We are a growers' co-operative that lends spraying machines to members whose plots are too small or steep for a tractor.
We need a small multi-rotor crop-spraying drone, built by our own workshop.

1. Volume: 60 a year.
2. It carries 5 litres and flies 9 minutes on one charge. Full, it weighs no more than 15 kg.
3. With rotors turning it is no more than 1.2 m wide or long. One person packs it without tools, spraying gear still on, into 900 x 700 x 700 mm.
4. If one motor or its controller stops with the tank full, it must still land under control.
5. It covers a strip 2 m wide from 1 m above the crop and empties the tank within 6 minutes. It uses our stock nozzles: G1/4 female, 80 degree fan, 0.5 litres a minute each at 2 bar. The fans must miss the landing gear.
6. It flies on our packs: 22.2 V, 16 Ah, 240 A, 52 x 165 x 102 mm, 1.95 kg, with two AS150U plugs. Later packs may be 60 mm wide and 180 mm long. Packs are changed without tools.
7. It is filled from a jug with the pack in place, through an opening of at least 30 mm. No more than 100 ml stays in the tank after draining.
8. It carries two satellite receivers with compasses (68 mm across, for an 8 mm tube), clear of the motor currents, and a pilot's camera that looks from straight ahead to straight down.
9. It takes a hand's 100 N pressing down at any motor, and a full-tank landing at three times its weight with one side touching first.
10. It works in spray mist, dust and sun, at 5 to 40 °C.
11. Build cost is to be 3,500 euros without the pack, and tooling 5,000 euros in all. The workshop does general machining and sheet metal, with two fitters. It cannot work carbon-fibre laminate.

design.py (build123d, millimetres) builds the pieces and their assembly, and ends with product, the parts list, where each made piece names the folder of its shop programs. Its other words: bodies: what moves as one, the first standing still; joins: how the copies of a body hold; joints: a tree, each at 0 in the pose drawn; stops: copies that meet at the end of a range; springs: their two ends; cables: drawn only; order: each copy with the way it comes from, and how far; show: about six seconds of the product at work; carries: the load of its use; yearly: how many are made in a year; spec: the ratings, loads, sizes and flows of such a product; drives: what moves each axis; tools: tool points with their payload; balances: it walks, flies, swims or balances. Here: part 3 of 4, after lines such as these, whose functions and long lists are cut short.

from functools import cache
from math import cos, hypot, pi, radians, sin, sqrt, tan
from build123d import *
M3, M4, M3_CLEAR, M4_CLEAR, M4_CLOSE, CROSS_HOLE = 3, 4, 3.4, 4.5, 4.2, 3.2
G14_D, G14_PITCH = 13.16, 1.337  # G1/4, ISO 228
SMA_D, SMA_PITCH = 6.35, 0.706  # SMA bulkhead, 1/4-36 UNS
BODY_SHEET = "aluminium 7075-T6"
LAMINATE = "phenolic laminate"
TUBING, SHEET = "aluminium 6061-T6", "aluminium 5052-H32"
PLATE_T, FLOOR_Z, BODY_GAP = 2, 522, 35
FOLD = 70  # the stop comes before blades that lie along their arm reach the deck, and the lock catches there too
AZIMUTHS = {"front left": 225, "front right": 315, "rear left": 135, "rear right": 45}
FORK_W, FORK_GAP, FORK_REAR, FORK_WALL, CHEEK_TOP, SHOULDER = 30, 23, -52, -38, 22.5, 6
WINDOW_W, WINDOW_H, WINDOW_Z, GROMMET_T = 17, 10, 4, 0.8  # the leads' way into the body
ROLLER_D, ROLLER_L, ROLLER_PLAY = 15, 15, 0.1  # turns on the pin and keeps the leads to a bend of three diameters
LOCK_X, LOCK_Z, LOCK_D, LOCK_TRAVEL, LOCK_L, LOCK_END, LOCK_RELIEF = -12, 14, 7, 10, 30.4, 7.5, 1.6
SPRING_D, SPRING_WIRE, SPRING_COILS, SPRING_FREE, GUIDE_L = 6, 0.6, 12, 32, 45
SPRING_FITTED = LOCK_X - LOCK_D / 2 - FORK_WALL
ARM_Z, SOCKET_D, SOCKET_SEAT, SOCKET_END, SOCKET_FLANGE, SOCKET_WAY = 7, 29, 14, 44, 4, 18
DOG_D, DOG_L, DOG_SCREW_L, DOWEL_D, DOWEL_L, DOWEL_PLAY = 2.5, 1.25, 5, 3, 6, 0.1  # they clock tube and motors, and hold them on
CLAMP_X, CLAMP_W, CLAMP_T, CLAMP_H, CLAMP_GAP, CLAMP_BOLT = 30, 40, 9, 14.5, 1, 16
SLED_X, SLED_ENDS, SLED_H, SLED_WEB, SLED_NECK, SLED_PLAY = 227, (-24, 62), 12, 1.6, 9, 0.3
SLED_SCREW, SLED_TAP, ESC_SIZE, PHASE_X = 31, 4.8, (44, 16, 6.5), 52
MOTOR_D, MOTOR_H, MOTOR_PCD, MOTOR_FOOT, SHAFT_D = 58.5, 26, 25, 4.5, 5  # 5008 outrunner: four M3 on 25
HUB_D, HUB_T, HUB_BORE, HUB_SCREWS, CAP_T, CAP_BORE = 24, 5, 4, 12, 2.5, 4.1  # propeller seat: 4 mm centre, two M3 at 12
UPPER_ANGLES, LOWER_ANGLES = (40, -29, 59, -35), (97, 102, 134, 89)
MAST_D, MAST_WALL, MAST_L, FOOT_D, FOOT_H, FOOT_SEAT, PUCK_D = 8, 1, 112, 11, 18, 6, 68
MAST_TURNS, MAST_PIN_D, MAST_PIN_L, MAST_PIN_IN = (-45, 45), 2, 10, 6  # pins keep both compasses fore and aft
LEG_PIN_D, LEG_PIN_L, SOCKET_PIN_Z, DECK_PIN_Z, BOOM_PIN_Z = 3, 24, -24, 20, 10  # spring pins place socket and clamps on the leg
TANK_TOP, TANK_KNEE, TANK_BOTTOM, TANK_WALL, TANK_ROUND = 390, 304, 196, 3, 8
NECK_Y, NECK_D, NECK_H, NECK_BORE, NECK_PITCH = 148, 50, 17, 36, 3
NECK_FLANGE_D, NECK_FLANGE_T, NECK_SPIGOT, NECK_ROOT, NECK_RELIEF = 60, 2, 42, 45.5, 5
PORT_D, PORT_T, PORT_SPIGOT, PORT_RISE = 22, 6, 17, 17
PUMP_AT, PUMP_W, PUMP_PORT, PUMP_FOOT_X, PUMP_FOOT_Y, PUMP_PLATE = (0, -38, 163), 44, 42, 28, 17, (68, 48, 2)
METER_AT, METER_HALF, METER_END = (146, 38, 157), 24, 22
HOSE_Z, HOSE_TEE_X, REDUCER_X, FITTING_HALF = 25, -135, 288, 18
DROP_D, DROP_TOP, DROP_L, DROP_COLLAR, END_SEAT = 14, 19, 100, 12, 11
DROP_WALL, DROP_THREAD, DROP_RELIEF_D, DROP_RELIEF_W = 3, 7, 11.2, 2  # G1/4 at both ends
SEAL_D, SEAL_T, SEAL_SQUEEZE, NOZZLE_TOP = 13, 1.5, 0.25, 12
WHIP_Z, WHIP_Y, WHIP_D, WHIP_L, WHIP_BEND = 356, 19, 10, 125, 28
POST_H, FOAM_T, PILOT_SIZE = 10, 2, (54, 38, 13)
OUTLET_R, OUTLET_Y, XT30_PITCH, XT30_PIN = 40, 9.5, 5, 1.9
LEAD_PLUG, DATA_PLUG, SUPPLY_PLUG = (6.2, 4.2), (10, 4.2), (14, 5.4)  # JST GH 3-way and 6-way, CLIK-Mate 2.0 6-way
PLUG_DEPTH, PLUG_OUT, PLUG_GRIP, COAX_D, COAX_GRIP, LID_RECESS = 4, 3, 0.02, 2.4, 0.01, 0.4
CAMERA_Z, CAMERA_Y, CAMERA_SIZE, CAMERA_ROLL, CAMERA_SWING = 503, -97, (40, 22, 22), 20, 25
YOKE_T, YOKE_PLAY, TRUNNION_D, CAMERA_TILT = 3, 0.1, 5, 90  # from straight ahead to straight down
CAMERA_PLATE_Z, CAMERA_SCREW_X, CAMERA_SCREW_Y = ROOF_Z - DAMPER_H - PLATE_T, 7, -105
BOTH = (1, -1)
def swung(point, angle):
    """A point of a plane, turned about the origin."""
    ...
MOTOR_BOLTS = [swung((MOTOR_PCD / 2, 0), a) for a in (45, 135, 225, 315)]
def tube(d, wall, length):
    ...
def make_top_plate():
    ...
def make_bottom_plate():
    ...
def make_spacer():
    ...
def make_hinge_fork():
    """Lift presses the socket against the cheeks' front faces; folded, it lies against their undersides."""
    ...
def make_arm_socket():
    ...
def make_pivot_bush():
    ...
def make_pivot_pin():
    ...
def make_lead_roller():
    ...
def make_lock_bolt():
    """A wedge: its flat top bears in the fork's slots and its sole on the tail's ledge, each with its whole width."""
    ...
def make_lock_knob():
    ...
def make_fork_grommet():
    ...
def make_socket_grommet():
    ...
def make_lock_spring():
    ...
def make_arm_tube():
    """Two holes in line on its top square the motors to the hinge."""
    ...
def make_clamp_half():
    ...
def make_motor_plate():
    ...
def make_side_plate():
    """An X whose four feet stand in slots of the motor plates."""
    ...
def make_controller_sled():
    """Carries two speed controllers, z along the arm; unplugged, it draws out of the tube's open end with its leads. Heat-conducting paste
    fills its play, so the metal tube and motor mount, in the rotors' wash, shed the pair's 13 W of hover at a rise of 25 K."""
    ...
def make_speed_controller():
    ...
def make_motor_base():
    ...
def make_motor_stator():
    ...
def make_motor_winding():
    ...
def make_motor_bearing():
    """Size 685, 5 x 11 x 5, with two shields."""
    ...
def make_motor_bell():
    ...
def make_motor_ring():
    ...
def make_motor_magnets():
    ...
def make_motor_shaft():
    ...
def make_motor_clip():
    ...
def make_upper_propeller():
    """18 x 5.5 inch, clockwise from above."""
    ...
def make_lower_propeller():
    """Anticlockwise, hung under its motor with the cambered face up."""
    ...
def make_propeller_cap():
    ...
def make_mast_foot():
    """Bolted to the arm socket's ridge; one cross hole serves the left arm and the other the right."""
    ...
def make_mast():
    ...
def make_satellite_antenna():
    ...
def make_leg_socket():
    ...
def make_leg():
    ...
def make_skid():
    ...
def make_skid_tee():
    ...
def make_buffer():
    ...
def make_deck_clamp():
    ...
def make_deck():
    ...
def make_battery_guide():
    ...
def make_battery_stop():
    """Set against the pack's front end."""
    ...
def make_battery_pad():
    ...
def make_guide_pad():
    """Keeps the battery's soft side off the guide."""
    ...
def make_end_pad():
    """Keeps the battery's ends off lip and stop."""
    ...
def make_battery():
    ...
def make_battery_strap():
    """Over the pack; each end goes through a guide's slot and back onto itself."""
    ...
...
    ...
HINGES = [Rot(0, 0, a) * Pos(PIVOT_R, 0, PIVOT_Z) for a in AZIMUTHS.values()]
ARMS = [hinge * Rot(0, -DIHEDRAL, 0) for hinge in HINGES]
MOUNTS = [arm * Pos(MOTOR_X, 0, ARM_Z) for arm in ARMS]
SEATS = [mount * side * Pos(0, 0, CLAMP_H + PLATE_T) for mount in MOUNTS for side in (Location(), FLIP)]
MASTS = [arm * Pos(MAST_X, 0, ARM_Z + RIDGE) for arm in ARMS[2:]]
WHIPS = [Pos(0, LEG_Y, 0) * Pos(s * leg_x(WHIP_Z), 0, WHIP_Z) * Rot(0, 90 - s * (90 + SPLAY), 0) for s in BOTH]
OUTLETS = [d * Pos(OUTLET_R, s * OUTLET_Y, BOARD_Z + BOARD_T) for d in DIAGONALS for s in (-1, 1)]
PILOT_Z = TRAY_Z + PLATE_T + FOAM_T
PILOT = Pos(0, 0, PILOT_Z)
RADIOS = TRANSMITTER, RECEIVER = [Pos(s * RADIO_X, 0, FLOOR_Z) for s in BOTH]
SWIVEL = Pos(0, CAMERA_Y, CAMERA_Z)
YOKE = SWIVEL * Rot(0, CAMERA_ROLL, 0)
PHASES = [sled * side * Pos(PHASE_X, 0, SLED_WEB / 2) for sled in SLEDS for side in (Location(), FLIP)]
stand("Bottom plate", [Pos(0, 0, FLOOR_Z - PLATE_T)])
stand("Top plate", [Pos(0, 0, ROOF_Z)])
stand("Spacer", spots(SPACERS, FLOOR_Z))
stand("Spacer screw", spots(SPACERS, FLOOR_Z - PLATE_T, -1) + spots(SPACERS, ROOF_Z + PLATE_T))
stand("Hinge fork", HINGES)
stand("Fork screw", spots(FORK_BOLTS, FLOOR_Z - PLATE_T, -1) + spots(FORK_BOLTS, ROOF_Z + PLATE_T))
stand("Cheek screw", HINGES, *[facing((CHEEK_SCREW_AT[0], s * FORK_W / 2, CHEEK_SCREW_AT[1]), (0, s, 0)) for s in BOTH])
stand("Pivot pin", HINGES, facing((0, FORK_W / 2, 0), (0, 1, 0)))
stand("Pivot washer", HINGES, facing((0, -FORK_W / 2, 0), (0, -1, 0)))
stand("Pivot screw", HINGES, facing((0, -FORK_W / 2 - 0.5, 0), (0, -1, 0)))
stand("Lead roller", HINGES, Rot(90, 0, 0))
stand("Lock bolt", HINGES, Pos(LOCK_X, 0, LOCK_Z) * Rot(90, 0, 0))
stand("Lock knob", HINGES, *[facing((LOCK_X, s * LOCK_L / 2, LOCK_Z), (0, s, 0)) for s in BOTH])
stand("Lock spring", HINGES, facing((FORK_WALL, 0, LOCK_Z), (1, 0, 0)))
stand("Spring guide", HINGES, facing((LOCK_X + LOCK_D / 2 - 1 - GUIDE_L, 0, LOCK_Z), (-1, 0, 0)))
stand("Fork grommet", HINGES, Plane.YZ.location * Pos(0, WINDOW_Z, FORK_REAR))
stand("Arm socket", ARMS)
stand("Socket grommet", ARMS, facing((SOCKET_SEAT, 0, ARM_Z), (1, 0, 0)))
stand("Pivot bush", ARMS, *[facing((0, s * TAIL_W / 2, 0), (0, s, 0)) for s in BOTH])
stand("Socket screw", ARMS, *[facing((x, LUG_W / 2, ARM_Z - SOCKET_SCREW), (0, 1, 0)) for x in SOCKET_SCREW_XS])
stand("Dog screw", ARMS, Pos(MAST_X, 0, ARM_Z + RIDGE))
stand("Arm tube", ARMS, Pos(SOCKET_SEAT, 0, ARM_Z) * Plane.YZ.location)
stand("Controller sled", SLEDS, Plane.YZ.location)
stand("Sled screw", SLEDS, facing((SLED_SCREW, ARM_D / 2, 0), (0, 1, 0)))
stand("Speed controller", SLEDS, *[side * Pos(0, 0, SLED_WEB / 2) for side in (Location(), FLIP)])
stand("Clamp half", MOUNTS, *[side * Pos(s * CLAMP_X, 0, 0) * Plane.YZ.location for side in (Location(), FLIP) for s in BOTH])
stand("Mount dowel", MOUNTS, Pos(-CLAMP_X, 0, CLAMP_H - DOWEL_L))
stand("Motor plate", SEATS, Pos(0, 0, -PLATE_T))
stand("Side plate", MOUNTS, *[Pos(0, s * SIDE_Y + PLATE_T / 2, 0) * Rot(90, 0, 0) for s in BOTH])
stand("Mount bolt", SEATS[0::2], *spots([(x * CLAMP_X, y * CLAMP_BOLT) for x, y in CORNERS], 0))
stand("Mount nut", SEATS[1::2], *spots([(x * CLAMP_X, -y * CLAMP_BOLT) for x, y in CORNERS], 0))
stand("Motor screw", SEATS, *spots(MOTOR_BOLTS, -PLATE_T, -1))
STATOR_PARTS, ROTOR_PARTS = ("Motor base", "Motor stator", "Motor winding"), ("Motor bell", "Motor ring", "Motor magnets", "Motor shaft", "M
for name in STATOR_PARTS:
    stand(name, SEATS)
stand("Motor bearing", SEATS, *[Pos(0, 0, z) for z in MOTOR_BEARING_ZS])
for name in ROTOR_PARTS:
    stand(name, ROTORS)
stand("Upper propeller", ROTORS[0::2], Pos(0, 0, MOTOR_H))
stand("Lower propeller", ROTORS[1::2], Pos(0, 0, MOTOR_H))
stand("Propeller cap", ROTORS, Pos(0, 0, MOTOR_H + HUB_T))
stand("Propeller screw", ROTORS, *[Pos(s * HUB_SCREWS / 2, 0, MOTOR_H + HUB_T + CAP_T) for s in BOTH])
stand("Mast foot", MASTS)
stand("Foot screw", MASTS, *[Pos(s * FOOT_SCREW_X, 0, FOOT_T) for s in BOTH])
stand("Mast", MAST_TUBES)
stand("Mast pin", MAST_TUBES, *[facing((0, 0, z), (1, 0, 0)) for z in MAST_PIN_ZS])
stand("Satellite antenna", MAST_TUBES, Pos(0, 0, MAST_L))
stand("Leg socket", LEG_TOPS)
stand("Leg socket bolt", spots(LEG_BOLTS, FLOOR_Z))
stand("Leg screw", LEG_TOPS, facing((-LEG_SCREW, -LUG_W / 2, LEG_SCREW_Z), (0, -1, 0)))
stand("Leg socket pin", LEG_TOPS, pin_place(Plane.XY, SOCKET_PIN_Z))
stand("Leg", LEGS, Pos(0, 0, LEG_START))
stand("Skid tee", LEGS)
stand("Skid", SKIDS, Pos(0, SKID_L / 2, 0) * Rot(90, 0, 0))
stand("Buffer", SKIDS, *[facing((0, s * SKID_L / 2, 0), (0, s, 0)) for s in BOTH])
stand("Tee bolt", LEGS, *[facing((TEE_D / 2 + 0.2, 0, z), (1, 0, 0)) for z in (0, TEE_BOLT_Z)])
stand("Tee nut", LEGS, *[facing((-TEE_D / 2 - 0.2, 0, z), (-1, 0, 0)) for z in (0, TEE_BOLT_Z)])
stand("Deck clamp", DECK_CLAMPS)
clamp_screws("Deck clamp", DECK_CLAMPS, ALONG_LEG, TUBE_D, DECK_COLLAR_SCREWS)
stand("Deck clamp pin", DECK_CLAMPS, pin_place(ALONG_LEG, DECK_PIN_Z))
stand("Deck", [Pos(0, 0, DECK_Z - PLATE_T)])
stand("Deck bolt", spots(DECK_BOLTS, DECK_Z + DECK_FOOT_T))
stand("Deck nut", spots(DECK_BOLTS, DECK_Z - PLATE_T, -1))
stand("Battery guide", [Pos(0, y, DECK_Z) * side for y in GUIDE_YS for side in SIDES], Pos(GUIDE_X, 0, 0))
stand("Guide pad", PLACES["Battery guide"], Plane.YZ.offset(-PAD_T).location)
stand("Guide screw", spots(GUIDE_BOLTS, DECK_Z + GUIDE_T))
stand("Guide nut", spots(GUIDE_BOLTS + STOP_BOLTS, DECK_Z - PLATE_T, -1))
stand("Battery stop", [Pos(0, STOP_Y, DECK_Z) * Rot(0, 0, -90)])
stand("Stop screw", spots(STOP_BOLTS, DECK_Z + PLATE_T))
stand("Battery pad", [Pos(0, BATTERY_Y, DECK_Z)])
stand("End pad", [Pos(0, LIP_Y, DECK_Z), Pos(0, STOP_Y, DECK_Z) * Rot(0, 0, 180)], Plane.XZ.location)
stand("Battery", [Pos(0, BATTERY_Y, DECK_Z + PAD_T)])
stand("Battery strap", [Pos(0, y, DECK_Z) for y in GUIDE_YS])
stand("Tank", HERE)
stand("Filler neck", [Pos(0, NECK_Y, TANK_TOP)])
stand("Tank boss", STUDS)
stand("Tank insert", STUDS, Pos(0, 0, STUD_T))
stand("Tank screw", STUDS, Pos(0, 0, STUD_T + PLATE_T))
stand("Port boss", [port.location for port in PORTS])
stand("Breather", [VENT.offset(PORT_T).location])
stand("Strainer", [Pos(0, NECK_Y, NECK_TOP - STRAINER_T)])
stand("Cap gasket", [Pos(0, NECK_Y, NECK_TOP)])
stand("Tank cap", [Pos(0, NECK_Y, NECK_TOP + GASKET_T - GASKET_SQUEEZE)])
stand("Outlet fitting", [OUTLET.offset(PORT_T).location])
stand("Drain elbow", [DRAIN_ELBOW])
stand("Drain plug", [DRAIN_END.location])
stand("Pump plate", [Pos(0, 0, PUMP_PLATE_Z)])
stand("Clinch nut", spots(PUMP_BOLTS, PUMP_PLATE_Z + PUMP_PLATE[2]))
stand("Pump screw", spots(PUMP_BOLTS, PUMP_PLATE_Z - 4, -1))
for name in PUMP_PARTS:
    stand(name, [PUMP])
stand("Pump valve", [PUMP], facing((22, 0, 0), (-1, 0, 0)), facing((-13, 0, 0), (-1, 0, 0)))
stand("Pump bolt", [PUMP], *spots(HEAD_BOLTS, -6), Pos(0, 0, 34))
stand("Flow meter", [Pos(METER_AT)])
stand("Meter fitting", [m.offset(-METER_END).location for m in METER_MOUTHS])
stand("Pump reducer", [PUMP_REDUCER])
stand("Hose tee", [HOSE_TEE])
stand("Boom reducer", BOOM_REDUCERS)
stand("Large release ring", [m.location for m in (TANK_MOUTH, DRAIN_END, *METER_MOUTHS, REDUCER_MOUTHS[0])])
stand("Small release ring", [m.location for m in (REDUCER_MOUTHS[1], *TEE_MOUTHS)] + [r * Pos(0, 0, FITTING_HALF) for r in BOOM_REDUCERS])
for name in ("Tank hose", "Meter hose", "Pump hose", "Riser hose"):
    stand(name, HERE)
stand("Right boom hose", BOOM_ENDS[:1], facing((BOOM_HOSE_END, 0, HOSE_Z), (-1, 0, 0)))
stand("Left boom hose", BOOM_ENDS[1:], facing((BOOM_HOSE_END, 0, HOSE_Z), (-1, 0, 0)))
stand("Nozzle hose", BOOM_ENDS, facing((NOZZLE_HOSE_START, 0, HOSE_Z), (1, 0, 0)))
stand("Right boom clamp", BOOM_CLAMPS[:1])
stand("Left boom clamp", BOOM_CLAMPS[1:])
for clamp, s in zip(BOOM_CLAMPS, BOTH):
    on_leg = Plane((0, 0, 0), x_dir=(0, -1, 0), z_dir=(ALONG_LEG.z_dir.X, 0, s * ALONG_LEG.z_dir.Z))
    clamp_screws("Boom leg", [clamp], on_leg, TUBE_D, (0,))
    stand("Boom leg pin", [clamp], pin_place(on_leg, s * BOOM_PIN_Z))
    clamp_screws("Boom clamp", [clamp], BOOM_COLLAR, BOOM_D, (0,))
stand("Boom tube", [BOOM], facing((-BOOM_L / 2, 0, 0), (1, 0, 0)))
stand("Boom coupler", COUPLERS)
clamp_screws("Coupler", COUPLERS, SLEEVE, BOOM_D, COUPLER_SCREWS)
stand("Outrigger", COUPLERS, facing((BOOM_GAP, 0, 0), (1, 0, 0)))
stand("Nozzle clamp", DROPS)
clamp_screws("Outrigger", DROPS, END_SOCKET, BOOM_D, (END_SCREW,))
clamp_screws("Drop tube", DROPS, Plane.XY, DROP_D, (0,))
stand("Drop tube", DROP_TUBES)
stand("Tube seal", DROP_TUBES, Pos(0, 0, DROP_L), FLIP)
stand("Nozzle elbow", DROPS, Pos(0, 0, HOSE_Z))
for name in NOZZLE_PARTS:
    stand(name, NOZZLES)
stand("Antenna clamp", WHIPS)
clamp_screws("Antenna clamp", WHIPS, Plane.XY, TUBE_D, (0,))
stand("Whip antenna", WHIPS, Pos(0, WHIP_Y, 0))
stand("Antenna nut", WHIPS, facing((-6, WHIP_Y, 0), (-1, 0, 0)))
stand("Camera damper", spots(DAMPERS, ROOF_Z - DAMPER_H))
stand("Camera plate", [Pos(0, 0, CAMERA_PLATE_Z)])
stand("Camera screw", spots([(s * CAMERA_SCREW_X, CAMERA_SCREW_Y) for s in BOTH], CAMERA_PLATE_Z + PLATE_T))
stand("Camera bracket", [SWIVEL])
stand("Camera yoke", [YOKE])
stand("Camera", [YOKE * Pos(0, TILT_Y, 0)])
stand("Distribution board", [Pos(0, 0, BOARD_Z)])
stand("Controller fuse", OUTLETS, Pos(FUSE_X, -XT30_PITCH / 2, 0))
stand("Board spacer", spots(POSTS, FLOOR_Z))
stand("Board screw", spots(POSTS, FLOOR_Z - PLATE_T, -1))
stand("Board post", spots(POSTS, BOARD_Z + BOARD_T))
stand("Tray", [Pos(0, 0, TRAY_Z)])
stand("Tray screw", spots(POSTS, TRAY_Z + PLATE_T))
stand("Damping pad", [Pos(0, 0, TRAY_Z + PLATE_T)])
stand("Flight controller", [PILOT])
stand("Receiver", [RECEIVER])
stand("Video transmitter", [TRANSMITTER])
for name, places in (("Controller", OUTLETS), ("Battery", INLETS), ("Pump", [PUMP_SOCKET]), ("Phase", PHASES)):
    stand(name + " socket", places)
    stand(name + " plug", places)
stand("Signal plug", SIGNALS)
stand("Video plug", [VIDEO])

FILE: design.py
PLUGS = {  # the unit that each is plugged into, and the socket
    "Lead plug": [*[("Flight controller", m) for m in (*ROTOR_SOCKETS, SWITCH_SOCKET)], ("Video transmitter", VIDEO_SOCKET)],
    "Data plug": [*[("Flight controller", m) for m in LINK_SOCKETS + MAST_SOCKETS], ("Receiver", RADIO_SOCKET), *[("Video transmitter", m) for m in (RADIO_SOCKET, CAMERA_SOCKET)]],
    "Supply plug": [("Flight controller", m) for m in SUPPLY_SOCKETS],
    "Coax plug": list(zip(("Video transmitter", "Receiver"), COAX_SOCKETS))}
for name, sockets in PLUGS.items():
    stand(name, [PLACES[unit][0] * m.location for unit, m in sockets])


def copies(name, shape):
    return [place * shape for place in PLACES[name]]


if __name__ == "__main__":
    assembly = Compound(children=[
        *copies("Bottom plate", make_bottom_plate()),  # Bottom plate
        *copies("Top plate", make_top_plate()),  # Top plate
        *copies("Spacer", make_spacer()),  # Spacer
        *copies("Spacer screw", button_screw(M3, 8)),  # Spacer screw
        *copies("Hinge fork", make_hinge_fork()),  # Hinge fork
        *copies("Fork screw", button_screw(M4, 10)),  # Fork screw
        *copies("Cheek screw", button_screw(M3, 5)),  # Cheek screw
        *copies("Pivot pin", make_pivot_pin()),  # Pivot pin
        *copies("Pivot washer", tube(7, 1.9, 0.5)),  # Pivot washer
        *copies("Pivot screw", button_screw(M3, 6)),  # Pivot screw
        *copies("Lead roller", make_lead_roller()),  # Lead roller
        *copies("Lock bolt", make_lock_bolt()),  # Lock bolt
        *copies("Lock knob", make_lock_knob()),  # Lock knob
        *copies("Lock spring", make_lock_spring()),  # Lock spring
        *copies("Spring guide", cap_screw(M3, GUIDE_L)),  # Spring guide
        *copies("Fork grommet", make_fork_grommet()),  # Fork grommet
        *copies("Arm socket", make_arm_socket()),  # Arm socket
        *copies("Socket grommet", make_socket_grommet()),  # Socket grommet
        *copies("Pivot bush", make_pivot_bush()),  # Pivot bush
        *copies("Socket screw", cap_screw(M3, 12)),  # Socket screw
        *copies("Dog screw", make_dog_screw()),  # Dog screw
        *copies("Arm tube", make_arm_tube()),  # Arm tube
        *copies("Controller sled", make_controller_sled()),  # Controller sled
        *copies("Sled screw", button_screw(M3, 5)),  # Sled screw
        *copies("Speed controller", make_speed_controller()),  # Speed controller
        *copies("Phase socket", power_socket(*MR30)[0]),  # Phase socket
        *copies("Phase plug", power_socket(*MR30)[1]),  # Phase plug
        *copies("Clamp half", make_clamp_half()),  # Clamp half
        *copies("Mount dowel", make_dowel()),  # Mount dowel
        *copies("Motor plate", make_motor_plate()),  # Motor plate
        *copies("Side plate", make_side_plate()),  # Side plate
        *copies("Mount bolt", cap_screw(M3, 40)),  # Mount bolt
        *copies("Mount nut", nut(M3)),  # Mount nut
        *copies("Motor screw", button_screw(M3, 6)),  # Motor screw
        *copies("Motor base", make_motor_base()),  # Motor base
        *copies("Motor stator", make_motor_stator()),  # Motor stator
        *copies("Motor winding", make_motor_winding()),  # Motor winding
        *copies("Motor bearing", make_motor_bearing()),  # Motor bearing
        *copies("Motor bell", make_motor_bell()),  # Motor bell
        *copies("Motor ring", make_motor_ring()),  # Motor ring
        *copies("Motor magnets", make_motor_magnets()),  # Motor magnets
        *copies("Motor shaft", make_motor_shaft()),  # Motor shaft
        *copies("Motor clip", make_motor_clip()),  # Motor clip
        *copies("Upper propeller", make_upper_propeller()),  # Upper propeller
        *copies("Lower propeller", make_lower_propeller()),  # Lower propeller
        *copies("Propeller cap", make_propeller_cap()),  # Propeller cap
        *copies("Propeller screw", button_screw(M3, 12)),  # Propeller screw
        *copies("Mast foot", make_mast_foot()),  # Mast foot
        *copies("Foot screw", button_screw(M3, 6)),  # Foot screw
        *copies("Mast", make_mast()),  # Mast
        *copies("Mast pin", spring_pin(MAST_PIN_D, MAST_PIN_L)),  # Mast pin
        *copies("Satellite antenna", make_satellite_antenna()),  # Satellite antenna
        *copies("Leg socket", make_leg_socket()),  # Leg socket
        *copies("Leg socket bolt", button_screw(M4, 8)),  # Leg socket bolt
        *copies("Leg screw", cap_screw(M3, 12)),  # Leg screw
        *copies("Leg socket pin", spring_pin(LEG_PIN_D, LEG_PIN_L)),  # Leg socket pin
        *copies("Leg", make_leg()),  # Leg
        *copies("Skid tee", make_skid_tee()),  # Skid tee
        *copies("Skid", make_skid()),  # Skid
        *copies("Buffer", make_buffer()),  # Buffer
        *copies("Tee bolt", button_screw(M3, 30)),  # Tee bolt
        *copies("Tee nut", nut(M3)),  # Tee nut
        *copies("Deck clamp", make_deck_clamp()),  # Deck clamp
        *copies("Deck", make_deck()),  # Deck
        *copies("Deck bolt", button_screw(M4, 12)),  # Deck bolt
        *copies("Deck nut", nut(M4)),  # Deck nut
        *copies("Battery guide", make_battery_guide()),  # Battery guide
        *copies("Guide pad", make_guide_pad()),  # Guide pad
        *copies("Guide screw", button_screw(M3, 8)),  # Guide screw
        *copies("Guide nut", clinch_nut(M3)),  # Guide nut
        *copies("Battery stop", make_battery_stop()),  # Battery stop
        *copies("Stop screw", button_screw(M3, 6)),  # Stop screw
        *copies("Battery pad", make_battery_pad()),  # Battery pad
        *copies("End pad", make_end_pad()),  # End pad
        *copies("Battery", make_battery()),  # Battery
        *copies("Battery strap", make_battery_strap()),  # Battery strap
        *copies("Tank", make_tank()),  # Tank
        *copies("Filler neck", make_filler_neck()),  # Filler neck
        *copies("Tank boss", make_tank_boss()),  # Tank boss
        *copies("Tank insert", make_insert()),  # Tank insert
        *copies("Tank screw", button_screw(M4, 10)),  # Tank screw
        *copies("Port boss", make_port_boss()),  # Port boss
        *copies("Breather", make_breather()),  # Breather
        *copies("Strainer", make_strainer()),  # Strainer
        *copies("Cap gasket", make_cap_gasket()),  # Cap gasket
        *copies("Tank cap", make_tank_cap()),  # Tank cap
        *copies("Outlet fitting", make_stud_fitting()),  # Outlet fitting
        *copies("Drain elbow", make_drain_elbow()),  # Drain elbow
        *copies("Drain plug", make_drain_plug()),  # Drain plug
        *copies("Pump plate", make_pump_plate()),  # Pump plate
        *copies("Clinch nut", clinch_nut(M4)),  # Clinch nut
        *copies("Pump screw", button_screw(M4, 8)),  # Pump screw
        *copies("Pump housing", make_pump_housing()),  # Pump housing
        *copies("Pump magnets", make_pump_magnets()),  # Pump magnets
        *copies("Pump rotor", make_pump_rotor()),  # Pump rotor
        *copies("Pump diaphragm", make_pump_diaphragm()),  # Pump diaphragm
        *copies("Pump head", make_pump_head()),  # Pump head
        *copies("Pump valve", make_pump_valve()),  # Pump valve
        *copies("Pump bolt", button_screw(M3, 10)),  # Pump bolt
        *copies("Flow meter", make_flow_meter()),  # Flow meter
        *copies("Meter fitting", make_stud_fitting()),  # Meter fitting
        *copies("Pump reducer", fitting((12, (0, 0, 1), FITTING_HALF), (10, (0, 0, -1), FITTING_HALF))),  # Pump reducer
        *copies("Hose tee", fitting(*[(10, way, TEE_HALF) for way in TEE_WAYS])),  # Hose tee
        *copies("Boom reducer", fitting((10, (0, 0, 1), FITTING_HALF), (8, (0, 0, -1), FITTING_HALF))),  # Boom reducer
        *copies("Large release ring", release_ring(12)),  # Large release ring
        *copies("Small release ring", release_ring(10)),  # Small release ring
        *copies("Tank hose", make_tank_hose()),  # Tank hose

        *copies("Meter hose", make_meter_hose()),  # Meter hose
        *copies("Pump hose", make_pump_hose()),  # Pump hose
        *copies("Riser hose", make_riser_hose()),  # Riser hose
        *copies("Right boom hose", boom_hose(1)),  # Right boom hose
        *copies("Left boom hose", boom_hose(-1)),  # Left boom hose
        *copies("Nozzle hose", make_nozzle_hose()),  # Nozzle hose
        *copies("Right boom clamp", make_right_boom_clamp()),  # Right boom clamp
        *copies("Left boom clamp", make_left_boom_clamp()),  # Left boom clamp
        *copies("Boom tube", make_boom_tube()),  # Boom tube
        *copies("Boom coupler", make_boom_coupler()),  # Boom coupler
        *copies("Outrigger", make_outrigger()),  # Outrigger
        *copies("Nozzle clamp", make_nozzle_clamp()),  # Nozzle clamp
        *copies("Drop tube", make_drop_tube()),  # Drop tube
        *copies("Tube seal", make_tube_seal()),  # Tube seal
        *copies("Nozzle elbow", make_nozzle_elbow()),  # Nozzle elbow
        *copies("Nozzle body", make_nozzle_body()),  # Nozzle body
        *copies("Drip valve", make_drip_valve()),  # Drip valve
        *copies("Nozzle screen", make_nozzle_screen()),  # Nozzle screen
        *copies("Spray tip", make_spray_tip()),  # Spray tip
        *copies("Nozzle cap", make_nozzle_cap()),  # Nozzle cap
        *copies("Antenna clamp", make_antenna_clamp()),  # Antenna clamp
        *copies("Whip antenna", make_whip_antenna()),  # Whip antenna
        *copies("Antenna nut", make_antenna_nut()),  # Antenna nut
        *copies("Camera damper", make_damper()),  # Camera damper
        *copies("Camera plate", make_camera_plate()),  # Camera plate
        *copies("Camera screw", button_screw(M3, 8)),  # Camera screw
        *copies("Camera bracket", make_camera_bracket()),  # Camera bracket
        *copies("Camera yoke", make_camera_yoke()),  # Camera yoke
        *copies("Camera", make_camera()),  # Camera
        *copies("Distribution board", make_distribution_board()),  # Distribution board
        *copies("Controller fuse", make_controller_fuse()),  # Controller fuse
        *copies("Board spacer", make_board_spacer()),  # Board spacer
        *copies("Board screw", button_screw(M3, 12)),  # Board screw
        *copies("Board post", make_board_post()),  # Board post
        *copies("Tray", make_tray()),  # Tray
        *copies("Tray screw", button_screw(M3, 6)),  # Tray screw
        *copies("Damping pad", make_damping_pad()),  # Damping pad
        *copies("Flight controller", make_flight_controller()),  # Flight controller
        *copies("Receiver", make_receiver()),  # Receiver
        *copies("Video transmitter", make_video_transmitter()),  # Video transmitter
        *copies("Controller socket", power_socket(*XT30)[0]),  # Controller socket
        *copies("Controller plug", power_socket(*XT30)[1]),  # Controller plug
        *copies("Battery socket", power_socket(*AS150)[0]),  # Battery socket
        *copies("Battery plug", power_socket(*AS150)[1]),  # Battery plug
        *copies("Pump socket", make_pump_socket()),  # Pump socket
        *copies("Pump plug", make_pump_plug()),  # Pump plug
        *copies("Signal plug", plugged_header(SUPPLY_PLUG)),  # Signal plug
        *copies("Video plug", plugged_header(LEAD_PLUG)),  # Video plug
        *copies("Lead plug", lead_plug(LEAD_PLUG)),  # Lead plug
        *copies("Data plug", lead_plug(DATA_PLUG)),  # Data plug
        *copies("Supply plug", lead_plug(SUPPLY_PLUG)),  # Supply plug
        *copies("Coax plug", make_coax_plug()),  # Coax plug
        *copies("Deck clamp screw", cap_screw(M3, 16)),  # Deck clamp screw
        *copies("Deck clamp nut", nut(M3)),  # Deck clamp nut
        *copies("Deck clamp pin", spring_pin(LEG_PIN_D, LEG_PIN_L)),  # Deck clamp pin
        *copies("Boom leg screw", cap_screw(M3, 16)),  # Boom leg screw
        *copies("Boom leg nut", nut(M3)),  # Boom leg nut
        *copies("Boom leg pin", spring_pin(LEG_PIN_D, LEG_PIN_L)),  # Boom leg pin
        *copies("Boom clamp screw", cap_screw(M3, 16)),  # Boom clamp screw
        *copies("Boom clamp nut", nut(M3)),  # Boom clamp nut
        *copies("Coupler screw", cap_screw(M3, 16)),  # Coupler screw
        *copies("Coupler nut", nut(M3)),  # Coupler nut
        *copies("Outrigger screw", cap_screw(M3, 16)),  # Outrigger screw
        *copies("Outrigger nut", nut(M3)),  # Outrigger nut
        *copies("Drop tube screw", cap_screw(M3, 16)),  # Drop tube screw
        *copies("Drop tube nut", nut(M3)),  # Drop tube nut
        *copies("Antenna clamp screw", cap_screw(M3, 16)),  # Antenna clamp screw
        *copies("Antenna clamp nut", nut(M3)),  # Antenna clamp nut
    ])


# ---- The product

CARBON, GRAPHITE, ANODISED, NYLON, BLADE_GREY = "#34373d plastic", "#34373d anodised", "#17181a anodised", "#1d1e21 plastic", "#6d7080 plastic"
RED, WHITE, BLUE, GREEN, YELLOW = "#d2502f anodised", "#f4f4f0 plastic", "#1f74d0 plastic", "#12c48c plastic", "#e8b21a plastic"
STAINLESS, BLACK_STEEL, HOSE = "stainless steel", "blackened steel", "#d5dcc8 plastic"
MOTOR = "brushless outrunner motor 5008, 340 rpm/V, 22.2 V 700 W"
PUMP_UNIT = "diaphragm pump with motor and pressure switch 24 V 25 W, 2.5 L/min"
NOZZLE = "anti-drip spray nozzle with 80-015 fan tip, G1/4"
LEG_PIN = "spring pin ISO 8752 3 x 24"
CAMERA = "pilot's camera 12 V 1.5 W on a roll and tilt torque hinge"


def made(folder, material, finish, **more):
    return {"folder": folder, "material": material, "finish": finish, **more}


def bought(name, finish, material=None, grams=None, **more):
    return {"bought": name, "finish": finish, **({"material": material, "grams": grams} if material else {}), **more}


def thread(d, start, end, pitch=None, male=False):
    return {"male": male, "d": d, "pitch": pitch or {M3: 0.5, M4: 0.7}[d], "from": list(start), "to": list(end)}


STUD_THREAD = [thread(G14_D, (0, 0, 0), (0, 0, -8), G14_PITCH, True)]
PIECES = {
    "Bottom plate": made("bottom_plate", BODY_SHEET, GRAPHITE),
    "Top plate": made("top_plate", BODY_SHEET, GRAPHITE),
    "Spacer": made("spacer", "aluminium 6061-T6", RED),
    "Spacer screw": bought("ISO7380 M3x8", STAINLESS),
    "Hinge fork": made("hinge_fork", "aluminium 7075-T6", ANODISED),
    "Fork screw": bought("ISO7380 M4x10 with thread lock", BLACK_STEEL),
    "Cheek screw": bought("ISO7380 M3x5", STAINLESS),
    "Pivot pin": made("pivot_pin", "stainless steel 420", STAINLESS),
    "Pivot washer": bought("ISO7089 M3", STAINLESS),
    "Pivot screw": bought("ISO7380 M3x6", STAINLESS),
    "Lead roller": made("lead_roller", "acetal (POM)", NYLON),
    "Lock bolt": made("lock_bolt", "stainless steel 420", STAINLESS, threads=[thread(M4, (0, 0, s * (LOCK_L / 2 + LOCK_RELIEF)), (0, 0, s * (LOCK_L / 2 + LOCK_END)), male=True) for s in BOTH]),
    "Lock knob": made("lock_knob", "aluminium 6061-T6", RED, threads=[thread(M4, (0, 0, 0), (0, 0, LOCK_END))]),
    "Lock spring": made("lock_spring", "stainless steel 304", STAINLESS),
    "Spring guide": bought("ISO4762 M3x45", STAINLESS),
    "Fork grommet": bought("oval rubber grommet 17 x 10", "black rubber", "rubber EPDM", 0.7),
    "Arm socket": made("arm_socket", "aluminium 6061-T6", ANODISED),
    "Socket grommet": bought("rubber grommet 18", "black rubber", "rubber EPDM", 0.5),
    "Pivot bush": made("pivot_bush", "phosphor bronze", "phosphor bronze"),
    "Socket screw": bought("ISO4762 M3x12", BLACK_STEEL),
    "Dog screw": bought("dog point set screw ISO 4028 M4 x 5", STAINLESS, "stainless steel", 0.3, threads=[thread(M4, (0, 0, 0), (0, 0, DOG_L - DOG_SCREW_L), male=True)]),
    "Arm tube": made("arm_tube", TUBING, GRAPHITE),
    "Controller sled": made("controller_sled", "aluminium 6061-T6", ANODISED),
    "Sled screw": bought("ISO7380 M3x5", BLACK_STEEL),
    "Speed controller": bought("brushless speed controller 40 A 6S, slim, potted", NYLON, "aluminium", 16),
    "Phase socket": bought("MR30 three-pole socket 15 A, 30 A peak", YELLOW, "PA6", 1.2),
    "Phase plug": bought("MR30 three-pole cable plug 15 A, 30 A peak", YELLOW, "PA6", 1.2),
    "Clamp half": made("clamp_half", "aluminium 6061-T6", ANODISED),
    "Mount dowel": bought("ISO2338 3x6", STAINLESS),
    "Motor plate": made("motor_plate", SHEET, GRAPHITE),
    "Side plate": made("side_plate", LAMINATE, CARBON),
    "Mount bolt": bought("ISO4762 M3x40", BLACK_STEEL),
    "Mount nut": bought("ISO10511 M3", STAINLESS),
    "Motor screw": bought("ISO7380 M3x6", BLACK_STEEL),
    "Motor base": bought(MOTOR, ANODISED, "aluminium", 13, threads=[thread(M3, (*p, 0), (*p, MOTOR_FOOT)) for p in MOTOR_BOLTS]),
    "Motor stator": bought(MOTOR, "dark grey paint", "steel", 46),
    "Motor winding": bought(MOTOR, "copper", "copper", 34),
    "Motor bearing": bought(MOTOR, STAINLESS, "steel", 2),
    "Motor bell": bought(MOTOR, "aluminium", "aluminium", 16, threads=[thread(M3, (s * HUB_SCREWS / 2, 0, MOTOR_H), (s * HUB_SCREWS / 2, 0, 21)) for s in BOTH]),
    "Motor ring": bought(MOTOR, ANODISED, "steel", 31),
    "Motor magnets": bought(MOTOR, "nickel", "neodymium", 19),
    "Motor shaft": bought(MOTOR, STAINLESS, "steel", 4.6),
    "Motor clip": bought(MOTOR, BLACK_STEEL, "spring steel", 0.2),
    "Upper propeller": bought("carbon propeller 18 x 5.5 inch, clockwise", BLADE_GREY, "carbon fibre", 34),
    "Lower propeller": bought("carbon propeller 18 x 5.5 inch, anticlockwise", BLADE_GREY, "carbon fibre", 34),
    "Propeller cap": made("propeller_cap", "aluminium 6061-T6", "aluminium"),
    "Propeller screw": bought("ISO7380 M3x12", BLACK_STEEL),
    "Mast foot": made("mast_foot", "aluminium 6061-T6", ANODISED),
    "Foot screw": bought("ISO7380 M3x6", BLACK_STEEL),
    "Mast": made("mast", "aluminium 6061-T6", ANODISED),
    "Mast pin": bought("spring pin ISO 8752 2 x 10", STAINLESS, "stainless steel", 0.15),
    "Satellite antenna": bought("GNSS receiver with compass 5 V 0.5 W, 68 mm", WHITE, "ASA", 42),
    "Leg socket": made("leg_socket", "aluminium 6061-T6", ANODISED),
    "Leg socket bolt": bought("ISO7380 M4x8 with thread lock", BLACK_STEEL),
    "Leg screw": bought("ISO4762 M3x12", BLACK_STEEL),
    "Leg socket pin": bought(LEG_PIN, STAINLESS, "stainless steel", 0.8),
    "Leg": made("leg", TUBING, GRAPHITE),
    "Skid tee": made("skid_tee", "PA12", NYLON),
    "Skid": made("skid", TUBING, GRAPHITE),
    "Buffer": made("buffer", "rubber EPDM", "#3c3f44 rubber"),
    "Tee bolt": bought("ISO7380 M3x30", STAINLESS),
    "Tee nut": bought("ISO10511 M3", STAINLESS),
    "Deck clamp": made("deck_clamp", "PA12", NYLON),
    "Deck": made("deck", SHEET, GRAPHITE),
    "Deck bolt": bought("ISO7380 M4x12", BLACK_STEEL),
    "Deck nut": bought("ISO10511 M4", STAINLESS),
    "Battery guide": made("battery_guide", SHEET, ANODISED),
    "Guide pad": made("guide_pad", "foam", "black foam"),
    "Guide screw": bought("ISO7380 M3x8", BLACK_STEEL),
    "Guide nut": bought("CLINCH M3", STAINLESS),
    "Battery stop": made("battery_stop", SHEET, ANODISED),
    "Stop screw": bought("ISO7380 M3x6", BLACK_STEEL),
    "Battery pad": made("battery_pad", "foam", "black foam"),
    "End pad": made("end_pad", "foam", "black foam"),
    "Battery": bought("lithium polymer battery 6S 22.2 V 16 Ah 15C with protection board and thermistor", WHITE, "lithium polymer", 1950),
    "Battery strap": bought("hook-and-loop strap 20 x 250", "black fabric", "fabric", 6, flexible=True),
    "Tank": made("tank", "HDPE", WHITE),
    "Filler neck": made("filler_neck", "HDPE", WHITE, threads=[thread(NECK_D, (0, 0, NECK_H), (0, 0, NECK_FLANGE_T + NECK_RELIEF), NECK_PITCH, True)]),
    "Tank boss": made("tank_boss", "HDPE", WHITE),
    "Tank insert": bought("INSERT M4x8", "brass"),
    "Tank screw": bought("ISO7380 M4x10", STAINLESS),
    "Port boss": made("port_boss", "HDPE", WHITE, threads=[thread(G14_D, (0, 0, PORT_T), (0, 0, -TANK_WALL), G14_PITCH)]),
    "Breather": bought("two-way tank vent valve G1/4 with O-ring", NYLON, "PP", 3, threads=STUD_THREAD),
    "Strainer": bought("filler strainer basket 35 mm", WHITE, "PP", 5),
    "Cap gasket": made("cap_gasket", "foam", "black foam"),  # closed-cell EPDM sponge
    "Tank cap": bought("screw cap 50 x 3", WHITE, "PP", 15, threads=[thread(NECK_D, (0, 0, -3), (0, 0, -14), NECK_PITCH)]),
    "Outlet fitting": bought("push-in stud fitting G1/4 x 12 with O-ring", NYLON, "acetal", 8, threads=STUD_THREAD),
    "Drain elbow": bought("push-in stud elbow G1/4 x 12 with O-ring", NYLON, "acetal", 10, threads=STUD_THREAD),
    "Drain plug": bought("push-in blanking plug 12", BLUE, "acetal", 3),
    "Pump plate": made("pump_plate", SHEET, ANODISED),
    "Clinch nut": bought("CLINCH M4", STAINLESS),
    "Pump screw": bought("ISO7380 M4x8", STAINLESS),
    "Pump housing": bought(PUMP_UNIT, NYLON, "PA6-GF30", 85),
    "Pump magnets": bought(PUMP_UNIT, "dark grey paint", "ferrite", 40),
    "Pump rotor": bought(PUMP_UNIT, "copper", "steel", 65),
    "Pump diaphragm": bought(PUMP_UNIT, "black rubber", "rubber EPDM", 5),
    "Pump head": bought(PUMP_UNIT, NYLON, "PA6-GF30", 40),
    "Pump valve": bought(PUMP_UNIT, "black rubber", "rubber EPDM", 0.2),
    "Pump bolt": bought(PUMP_UNIT, STAINLESS, "stainless steel", 0.7),
    "Flow meter": bought("turbine flow meter G1/4, 0.2 to 6 L/min, 5 V", WHITE, "acetal", 30, threads=[thread(G14_D, (0, s * METER_HALF, 0), (0, s * (METER_HALF - 9), 0), G14_PITCH) for s in BOTH]),
    "Meter fitting": bought("brass push-in stud fitting G1/4 x 12 with O-ring", "brass", "brass", 26, threads=STUD_THREAD),
    "Pump reducer": bought("push-in reducer 12 x 10", NYLON, "acetal", 7),
    "Hose tee": bought("push-in tee 10", NYLON, "acetal", 10),
    "Boom reducer": bought("push-in reducer 10 x 8", NYLON, "acetal", 5),
    "Large release ring": bought("push-in release collet 12", BLUE, "acetal", 1),
    "Small release ring": bought("push-in release collet 10", BLUE, "acetal", 0.8),
    "Tank hose": bought("polyurethane hose 12 x 8", HOSE, "TPU", 21, tube=12),
    "Meter hose": bought("polyurethane hose 12 x 8", HOSE, "TPU", 12, tube=12),
    "Pump hose": bought("polyurethane hose 12 x 8", HOSE, "TPU", 6, tube=12),
    "Riser hose": bought("polyurethane hose 10 x 7", HOSE, "TPU", 6, tube=10),
    "Right boom hose": bought("polyurethane hose 10 x 7", HOSE, "TPU", 20, tube=10),
    "Left boom hose": bought("polyurethane hose 10 x 7", HOSE, "TPU", 7, tube=10),
    "Nozzle hose": bought("polyurethane hose 8 x 5.5", HOSE, "TPU", 3, tube=8),
    "Right boom clamp": made("right_boom_clamp", "PA12", NYLON),
    "Left boom clamp": made("left_boom_clamp", "PA12", NYLON),
    "Boom tube": made("boom_tube", LAMINATE, CARBON),
    "Boom coupler": made("boom_coupler", "PA12", NYLON),
    "Outrigger": made("outrigger", LAMINATE, CARBON),
    "Nozzle clamp": made("nozzle_clamp", "PA12", NYLON),
    "Drop tube": made("drop_tube", "aluminium 6061-T6", ANODISED, threads=[thread(G14_D, (0, 0, z), (0, 0, z + way * DROP_THREAD), G14_PITCH, True) for z, way in ((0, 1), (DROP_L, -1))]),
    "Tube seal": bought("flat seal 13 x 8 x 1.5", "black rubber", "rubber FKM", 0.2),
    "Nozzle elbow": bought("push-in swivel elbow G1/4 female x 8", NYLON, "acetal", 7, threads=[thread(G14_D, (0, 0, DROP_COLLAR - HOSE_Z), (0, 0, DROP_COLLAR - HOSE_Z + SEAL_DEPTH), G14_PITCH)]),
    "Nozzle body": bought(NOZZLE, NYLON, "PP", 20, threads=[thread(G14_D, (0, 0, NOZZLE_TOP), (0, 0, NOZZLE_TOP - SEAL_DEPTH), G14_PITCH)]),
    "Drip valve": bought(NOZZLE, "black rubber", "rubber FKM", 1),
    "Nozzle screen": bought(NOZZLE, STAINLESS, "stainless steel", 1.5),
    "Spray tip": bought(NOZZLE, GREEN, "acetal", 1.7),
    "Nozzle cap": bought(NOZZLE, GREEN, "acetal", 9),
    "Antenna clamp": made("antenna_clamp", "PA12", NYLON),
    "Whip antenna": bought("2.4 GHz whip antenna 5 dBi with SMA bulkhead and lead", NYLON, "ABS", 16, threads=[thread(SMA_D, (-3, 0, 0), (-11, 0, 0), SMA_PITCH, True)]),
    "Antenna nut": bought("SMA bulkhead nut 1/4-36", STAINLESS, "stainless steel", 0.6, threads=[thread(SMA_D, (0, 0, 0), (0, 0, 3), SMA_PITCH)]),
    "Camera damper": bought("gimbal damper ball for 5 mm holes", "black rubber", "silicone", 0.8),
    "Camera plate": made("camera_plate", LAMINATE, CARBON),
    "Camera screw": bought("ISO7380 M3x8", BLACK_STEEL),
    "Camera bracket": bought(CAMERA, NYLON, "ABS", 16, threads=[thread(M3, (s * CAMERA_SCREW_X, CAMERA_SCREW_Y - CAMERA_Y, CAMERA_PLATE_Z - CAMERA_Z), (s * CAMERA_SCREW_X, CAMERA_SCREW_Y - CAMERA_Y, CAMERA_PLATE_Z - CAMERA_Z - 8)) for s in BOTH]),
    "Camera yoke": bought(CAMERA, "#33363b plastic", "ABS", 5),
    "Camera": bought(CAMERA, "#33363b plastic", "ABS", 23),
    "Distribution board": made("distribution_board", "FR4", "black plastic"),
    "Controller fuse": bought("surface-mount fuse 40 A, 60 V DC, 10 x 3 mm", WHITE, "FR4", 0.3),
    "Board spacer": bought("nylon spacer 6 x 3.2 x 3", WHITE, "PA6", 0.1),
    "Board screw": bought("ISO7380 M3x12", BLACK_STEEL),
    "Board post": bought("aluminium hex standoff M3 x 10", "aluminium", "aluminium", 0.5, threads=[thread(M3, (0, 0, 0), (0, 0, POST_H))]),
    "Tray": made("tray", LAMINATE, CARBON),
    "Tray screw": bought("ISO7380 M3x6", BLACK_STEEL),
    "Damping pad": made("damping_pad", "foam", "black foam"),
    "Flight controller": bought("agricultural flight controller 5 V 3 W with two supply inputs, gyroscopes, accelerometers and barometer", "#2b2d31 paint", "aluminium", 55),
    "Receiver": bought("2.4 GHz control and telemetry receiver 5 V 1 W", NYLON, "ABS", 14),
    "Video transmitter": bought("video and telemetry transmitter 7 to 26 V 3 W with camera supply and stub antenna", ANODISED, "aluminium", 22),
    "Controller socket": bought("XT30PW board socket 15 A, 30 A peak", YELLOW, "PA6", 1.5),
    "Controller plug": bought("XT30U cable plug 15 A, 30 A peak", YELLOW, "PA6", 1),
    "Battery socket": bought("AS150UPW board socket 70 A, 140 A peak", NYLON, "PA6", 16),
    "Battery plug": bought("AS150U anti-spark cable plug 70 A, 140 A peak", NYLON, "PA6", 18),
    "Pump socket": bought("Micro-Fit 3.0 header 2 x 3, 5 A", NYLON, "PA6", 1),
    "Pump plug": bought("Micro-Fit 3.0 cable plug 2 x 3, 5 A", NYLON, "PA6", 1.5),
    "Signal plug": bought("CLIK-Mate 2.0 6-way header with its cable plug, 3 A a contact", WHITE, "PA6", 1),
    "Video plug": bought("JST GH 3-way header with its cable plug, 1 A a contact", WHITE, "PA6", 0.3),
    "Lead plug": bought("JST GH 3-way cable plug", WHITE, "PA6", 0.15),
    "Data plug": bought("JST GH 6-way cable plug", WHITE, "PA6", 0.25),
    "Supply plug": bought("CLIK-Mate 2.0 6-way cable plug, 3 A a contact", WHITE, "PA6", 0.5),
    "Coax plug": bought("MMCX cable plug", "brass", "brass", 0.4),
    "Deck clamp screw": bought("ISO4762 M3x16", BLACK_STEEL),
    "Deck clamp nut": bought("ISO10511 M3", STAINLESS),
    "Deck clamp pin": bought(LEG_PIN, STAINLESS, "stainless steel", 0.8),
    "Boom leg screw": bought("ISO4762 M3x16", STAINLESS),
    "Boom leg nut": bought("ISO10511 M3", STAINLESS),
    "Boom leg pin": bought(LEG_PIN, STAINLESS, "stainless steel", 0.8),
    "Boom clamp screw": bought("ISO4762 M3x16", STAINLESS),
    "Boom clamp nut": bought("ISO10511 M3", STAINLESS),
    "Coupler screw": bought("ISO4762 M3x16", STAINLESS),
    "Coupler nut": bought("ISO10511 M3", STAINLESS),
    "Outrigger screw": bought("ISO4762 M3x16", STAINLESS),
    "Outrigger nut": bought("ISO10511 M3", STAINLESS),
    "Drop tube screw": bought("ISO4762 M3x16", STAINLESS),
    "Drop tube nut": bought("ISO10511 M3", STAINLESS),
    "Antenna clamp screw": bought("ISO4762 M3x16", BLACK_STEEL),
    "Antenna clamp nut": bought("ISO10511 M3", STAINLESS),
}


def named(name, *indices):
    """Names of a piece's copies, counted from 0; all of them if no index is given."""
    return [f"{name}-{i + 1}" for i in indices or range(len(PLACES[name]))]


def share(names, k, parts=4):
    """The copies of these pieces that belong to the k-th of so many like units."""
    return [copy for name in names for n in [len(PLACES[name]) // parts] for copy in named(name, *range(k * n, (k + 1) * n))]


def at(frame, point=(0, 0, 0)):
    return [round(v, 3) for v in (frame * Pos(point)).position]


def along(frame, way=(0, 0, 1)):
    return [round(v, 6) for v in ((frame * Pos(way)).position - frame.position).normalized()]


def place_of(copy):
    name, _, number = copy.rpartition("-")
    return PLACES[name][int(number) - 1]


def joined(how, first, second):
    """Joins copy to copy; the shorter list is spread evenly over the longer one."""
    a, b = (named(x) if isinstance(x, str) else x for x in (first, second))
    n = max(len(a), len(b))
    return [[a[i * len(a) // n], b[i * len(b) // n], how] for i in range(n)]


ARM_NAMES = list(AZIMUTHS)
ROTOR_NAMES = [f"{arm} {level} rotor" for arm in ARM_NAMES for level in ("upper", "lower")]
ARM_PARTS = ("Arm socket", "Socket grommet", "Pivot bush", "Socket screw", "Dog screw", "Arm tube", "Controller sled", "Sled screw", "Speed controller", "Phase socket", "Phase plug",
             "Clamp half", "Mount dowel", "Motor plate", "Side plate", "Mount bolt", "Mount nut", "Motor screw", *STATOR_PARTS, "Motor bearing")
MAST_PARTS = ("Mast foot", "Foot screw", "Mast", "Mast pin", "Satellite antenna")
PROPELLERS = [named(name, k)[0] for k in range(4) for name in ("Upper propeller", "Lower propeller")]

BODIES = {"frame": ["Bottom plate-1"], "pump shaft": ["Pump rotor-1"], "camera yoke": ["Camera yoke-1"], "camera": ["Camera-1"]}
JOINTS = [
    {"name": "pump", "type": "hinge", "on": "frame", "moves": "pump shaft", "at": at(PUMP, (0, 0, -36)), "axis": along(PUMP)},
    {"name": "camera swivel", "type": "hinge", "on": "frame", "moves": "camera yoke", "at": at(SWIVEL), "axis": [0, 1, 0],
     "range": [-CAMERA_SWING - CAMERA_ROLL, CAMERA_SWING - CAMERA_ROLL], "holds_by": ["Camera bracket-1", "Camera yoke-1"]},
    {"name": "camera tilt", "type": "hinge", "on": "camera yoke", "moves": "camera", "at": at(YOKE, (0, TILT_Y, 0)), "axis": along(YOKE, (1, 0, 0)),
     "range": [0, CAMERA_TILT], "holds_by": ["Camera yoke-1", "Camera-1"]}]
DRIVES = [{"joint": "pump", "by": ["Pump housing-1", "Pump rotor-1"], "rated": 0.05, "peak": 0.15, "speed": 21000}]
STOPS, SPRINGS = [], []
for k, (arm, azimuth) in enumerate(AZIMUTHS.items()):
    hinge, fork, socket, bolt = HINGES[k], *(named(name, k)[0] for name in ("Hinge fork", "Arm socket", "Lock bolt"))
    BODIES[f"{arm} arm"] = share(ARM_PARTS, k) + (share(MAST_PARTS, k - 2, 2) if k > 1 else [])
    BODIES[f"{arm} lock"] = share(("Lock bolt", "Lock knob", "Spring guide"), k)
    # The blades are laid along their arm for folding, and tied to it for transport
    parked = {ROTOR_NAMES[2 * k + low]: (90 - BOTH[low] * (angles[k] - azimuth)) % 180 - 90 for low, angles in enumerate((UPPER_ANGLES, LOWER_ANGLES))}
    JOINTS += [
        {"name": f"{arm} lock", "type": "slide", "on": "frame", "moves": f"{arm} lock", "at": at(hinge, (LOCK_X, 0, LOCK_Z)), "axis": along(hinge, (-1, 0, 0)), "range": [0, LOCK_TRAVEL]},
        {"name": f"{arm} fold", "type": "hinge", "on": "frame", "moves": f"{arm} arm", "at": at(hinge), "axis": along(hinge, (0, 1, 0)), "range": [0, FOLD],
         "after": {f"{arm} lock": LOCK_TRAVEL, **parked}, "holds_by": [bolt, socket]}]
    STOPS += [{"joint": f"{arm} fold", "at": end, "between": [socket, fork]} for end in (0, FOLD)]
    STOPS += [{"joint": f"{arm} lock", "at": end, "between": [bolt, other]} for end, other in ((0, socket), (LOCK_TRAVEL, fork))]
    SPRINGS.append({"copy": named("Lock spring", k)[0], "from": ["frame", at(hinge, (FORK_WALL, 0, LOCK_Z))], "to": [f"{arm} lock", at(hinge, (FORK_WALL + SPRING_FITTED, 0, LOCK_Z))]})
for i, rotor in enumerate(ROTOR_NAMES):
    BODIES[rotor] = share((*ROTOR_PARTS, "Propeller cap", "Propeller screw"), i, 8) + [PROPELLERS[i]]
    JOINTS.append({"name": rotor, "type": "hinge", "on": f"{ARM_NAMES[i // 2]} arm", "moves": rotor, "at": at(SEATS[i], (0, 0, 10)), "axis": along(SEATS[i])})
    DRIVES.append({"joint": rotor, "by": share(("Motor stator", "Motor magnets"), i, 8), "rated": 0.45, "peak": 0.8, "speed": 39000})

LARGE_PORTS = ["Outlet fitting-1", "Drain elbow-1", "Meter fitting-1", "Meter fitting-2", "Pump reducer-1"]
SMALL_PORTS = ["Pump reducer-1", "Hose tee-1", "Hose tee-1", "Hose tee-1", "Boom reducer-1", "Boom reducer-2"]
HOSE_ENDS = {"Tank hose-1": ("Outlet fitting-1", "Meter fitting-1"), "Meter hose-1": ("Meter fitting-2", "Pump head-1"), "Pump hose-1": ("Pump head-1", "Pump reducer-1"),
             "Riser hose-1": ("Pump reducer-1", "Hose tee-1"), "Right boom hose-1": ("Hose tee-1", "Boom reducer-1"), "Left boom hose-1": ("Hose tee-1", "Boom reducer-2"),
             "Nozzle hose-1": ("Boom reducer-1", "Nozzle elbow-1"), "Nozzle hose-2": ("Boom reducer-2", "Nozzle elbow-2")}
REAR_LEGS, BOOM_CLAMP_COPIES = named("Leg", 0, 3), ["Right boom clamp-1", "Left boom clamp-1"]
JOINS = [
    # The bushes go in with wet sealant, which keeps spray out of the fit
    *joined("press", "Pivot bush", "Arm socket"), *joined("press", "Buffer", "Skid"), *joined("press", "Clinch nut", "Pump plate"), *joined("press", "Guide nut", "Deck"),
    *joined("press", "Mount dowel", named("Clamp half")[1::4]), *joined("press", "Mast pin", "Mast"),
    *joined("press", "Leg socket pin", "Leg socket"), *joined("press", "Deck clamp pin", "Deck clamp"), *joined("press", "Boom leg pin", BOOM_CLAMP_COPIES),
    *joined("press", "Fork grommet", "Hinge fork"), *joined("press", "Socket grommet", "Arm socket"),
    *joined("clamp", "Arm socket", "Arm tube"), *joined("clamp", "Clamp half", "Arm tube"),
    *joined("clamp", "Leg socket", "Leg"), *joined("clamp", "Deck clamp", "Leg"), *joined("clamp", "Antenna clamp", REAR_LEGS),
    *joined("clamp", BOOM_CLAMP_COPIES, REAR_LEGS), *joined("clamp", BOOM_CLAMP_COPIES, "Boom tube"),
    *joined("clamp", "Boom coupler", "Boom tube"), *joined("clamp", "Boom coupler", "Outrigger"),
    *joined("clamp", "Nozzle clamp", "Outrigger"), *joined("clamp", "Nozzle clamp", "Drop tube"),
    *joined("glue", "Mast", "Mast foot"), *joined("glue", "Mast", "Satellite antenna"),
    *joined("tie", "Battery strap", "Battery"), *joined("tie", "Battery strap", "Battery guide"),
    # Spin welds
    *joined("weld", "Filler neck", "Tank"), *joined("weld", "Tank boss", "Tank"), *joined("weld", "Port boss", "Tank"),
    # Thread-locking compound; every other screw that has no lock nut is set with it too
    *joined("glue", "Spring guide", "Lock bolt"), *joined("glue", "Lock knob", "Lock bolt"), *joined("glue", "Pivot screw", "Pivot pin"),
    # Heat-conducting adhesive
    *joined("glue", "Speed controller", "Controller sled"), *joined("glue", "Phase socket", "Controller sled"),
    # Double-sided tape that peels off
    *joined("glue", "Battery pad", "Deck"), *joined("glue", "Guide pad", "Battery guide"),
    *joined("glue", ["End pad-1"], "Deck"), *joined("glue", ["End pad-2"], "Battery stop"),
    *joined("glue", "Damping pad", "Tray"), *joined("glue", "Flight controller", "Damping pad"), *joined("glue", ["Receiver-1", "Video transmitter-1"], "Bottom plate"),
    # Knurled inserts, melted in
    *joined("press", "Tank insert", "Tank boss"),
    # Push-in fittings: a toothed collet, sold clipped into its body, holds each hose or plug, and an O-ring seals it
    *joined("press", "Large release ring", LARGE_PORTS), *joined("press", "Small release ring", SMALL_PORTS), *joined("press", "Drain plug", "Drain elbow"),
    *[[hose_, end, "press"] for hose_, ends in HOSE_ENDS.items() for end in ends],
    *[join for name in ("Controller", "Battery", "Pump") for join in joined("solder", name + " socket", "Distribution board") + joined("press", name + " plug", name + " socket")],
    *joined("solder", "Controller fuse", "Distribution board"), *joined("solder", "Signal plug", "Distribution board"), *joined("solder", "Video plug", "Distribution board"), *joined("press", "Phase plug", "Phase socket"),

    *[[plug, f"{unit}-1", "press"] for name, sockets in PLUGS.items() for plug, (unit, _) in zip(named(name), sockets)],
]

# Supply rails
#   22.2 V: battery, through two anti-spark AS150U side by side (the isolator) to the board; 80 A hovering and 230 A peak, half through each, on two 10 AWG pairs.
#   The pack's protection board watches cells and heat; no fuse lies between pack and board.
#   22.2 V: board, through a 40 A fuse (F6 to F13), one XT30 and a 16 AWG silicone pair, to each 40 A speed controller; 10 A hovering, 29 A peak; three phase leads and an MR30 to its motor.
#   5 V 2 A, twice: converters U1 and U2, each behind its own fuse (F1, F2) and on its own plug with doubled contacts, to the flight controller's two inputs.
#   Either alone carries its 1 A with receiver and both satellite antennas, and neither leaves the board in any other way.
#   22.2 V, fuse F3 5 A: the pump, switched by Q1, 1.1 A running and 3.4 A peak; behind it, F5 and U3 give the flow meter its own 5 V, 15 mA.
#   22.2 V, fuse F4 1 A: the video transmitter, 0.2 A with the camera, which it feeds.
# Signals
#   Flight controller: one plugged lead to each speed controller, satellite antenna and radio; pump pulse, flow pulses and battery voltage in its two supply leads.
#   The pump's pressure switch reports by a pair of its own. No brakes or encoders: the controllers sense the windings.
#   No stop button: the radio's motor cut and the failsafe stop all drives, and the battery plugs isolate them.
WORLD, X, Y, Z = Location(), Vector(1, 0, 0), Vector(0, 1, 0), Vector(0, 0, 1)


def via(point, way, frame=WORLD, body="frame"):
    return [body, at(frame, point), along(frame, way)]


def cable(d, finish, *through):
    return {"d": d, "finish": finish + " rubber", "through": list(through)}


def from_plug(unit, socket, aside=0):
    return via((aside, 0, PLUG_OUT), Z, unit * socket.location)


def to_plug(unit, socket, aside=0):
    return via((aside, 0, PLUG_OUT), -Z, unit * socket.location)


SLACK_WAVES = range(42, 163, 24)  # the leads lie in waves in the tube: 17 mm of slack, of which folding takes 11
LEAD_D, PHASE_PITCH = 3, 3


def arm_cables(k):
    arm, hinge, frame, mount = f"{ARM_NAMES[k]} arm", HINGES[k], ARMS[k], MOUNTS[k]
    inner, level, crest = SLED_X - ESC_SIZE[0] / 2, (SLED_WEB + ESC_SIZE[2]) / 2, (ROLLER_D + LEAD_D) / 2 + 0.1
    over_roller = lambda y, lift, up: [*[via((x, y, WINDOW_Z - 1 + lift), X, hinge) for x in (FORK_REAR - 2, FORK_WALL)], via((0, y, crest + lift), X, hinge),
                                       via((SOCKET_SEAT + 4, y, ARM_Z + lift), X, frame, arm),
                                       *[via((x, y, ARM_Z + lift + 6 * (-1) ** i), X, frame, arm) for i, x in enumerate(SLACK_WAVES)],
                                       *[via((x, y, ARM_Z + up * level + lift), X, frame, arm) for x in (inner - 12, inner)]]
    sx, sy = QUADRANTS[k]
    turn, rise = CLAMP_X + 3, CLAMP_H + PLATE_T + MOTOR_FOOT / 2
    for low, up in enumerate(BOTH):
        for pole, colour in ((-1, "red"), (1, "black")):
            yield cable(LEAD_D, colour, via((2 * XT30[2], pole * XT30_PITCH / 2, XT30[1] / 2), X, OUTLETS[2 * k + low]), *over_roller(-up * 3.1 + pole * 1.55, 0, up))
        yield cable(1.5, "white", from_plug(PILOT, ROTOR_SOCKETS[2 * k + low]), via((sx * 49, sy * (33 - sx * sy * up * 2), PILOT_Z + 2 + up), (sx * 0.4, sy, -0.2)), *over_roller(-up * 3.1, 2, up))
        for y in (-PHASE_PITCH, 0, PHASE_PITCH):
            joint = PHASES[2 * k + low]
            yield cable(2.5, "black", *[via((x, y, MR30[1] / 2), X, joint, arm) for x in (ESC_SIZE[0] / 2 - PHASE_X, -2)])
            yield cable(2.5, "black", via((2 * MR30[2], up * y, MR30[1] / 2), X, joint, arm), *[via((x, y, up * z), (dx, 0, up * dz), mount, arm) for x, z, dx, dz in (
                (turn, 1.6, 1, 0), (turn + (rise - 1.6) / 2, (rise + 1.6) / 2, 0, 1), (turn, rise, -1, 0), (18, rise, -1, 0))])


def mast_lead(k, start):
    """Wound down the mast; a loop in the body gives the 30 mm that folding takes."""
    frame, arm, r, pitch = MASTS[k], f"{ARM_NAMES[k + 2]} arm", MAST_D / 2 + 2.8, 30
    return [via(p, way, frame, arm) for p, way in start] + [
        via((*swung((r, 0), 90 * i), 92 - pitch * i / 4), (*swung((0, r), 90 * i), -pitch / (2 * pi)), frame, arm) for i in range(11)]


def whip_lead(k):
    """Up through the deck's side slot; its spare length lies in a loop on the deck."""
    s = BOTH[k]
    way = (((105, 90, 348), (0, 1, 0.2)), ((116, 102, 358), (1, 0, 0.8)), ((136, 78, 376), (0.2, -1, 0.3)), ((112, 4, 388), (-0.6, -0.5, 0.6)), ((96, 2, 402), (-1, 0.3, 0.1)),
           ((74, 12, 401), (-1, 0.1, 0)), ((52, 7, 401), (-1, -0.7, 0)), ((41, -18, 402), (0, -1, 0.1)), ((50, -43, 405), (0.8, -0.8, 0.1)), ((70, -50, 412), (1, 0.3, 0.7)),
           ((86, -36, 450), (0.2, 0.3, 1)), ((97, -14, 516), (0, 0.2, 1)))
    return cable(1.8, "black", via((-16, WHIP_Y, 0), -X, WHIPS[k]), *[via((s * x, y, z), (s * a, b, c)) for (x, y, z), (a, b, c) in way], to_plug(RADIOS[k], COAX_SOCKETS[k]))


def switch_lead(s):
    """One of the pressure switch's two cores."""
    way = (((-72, 10, 186), (-0.6, 0.1, 1)), ((-104, -10, 285), (-0.6, 0, 1)), ((-150, 15, 292), (-1, 0.1, -0.1)), ((-184, 5, 325), (0, -0.3, 1)), ((-150, -45, 410), (0.6, -0.6, 1)),
           ((-75, -96, 482), (1, -0.2, 0.7)), ((-30, -100, 522), (0.3, 0.4, 1)), ((-20, -78, 548), (0.6, 1, 0.3)), ((-3, -52, 548), (0.2, 1, 0)))
    return cable(1.5, "black", via((-PUMP_W / 2, -12 + s, 165), -X), *[via((x + s * 1.2, y + s * 0.6, z - s * 0.8), d) for (x, y, z), d in way], to_plug(PILOT, SWITCH_SOCKET, s * 1.25))


PUCK_UNDER = FOOT_SEAT + MAST_L - 2
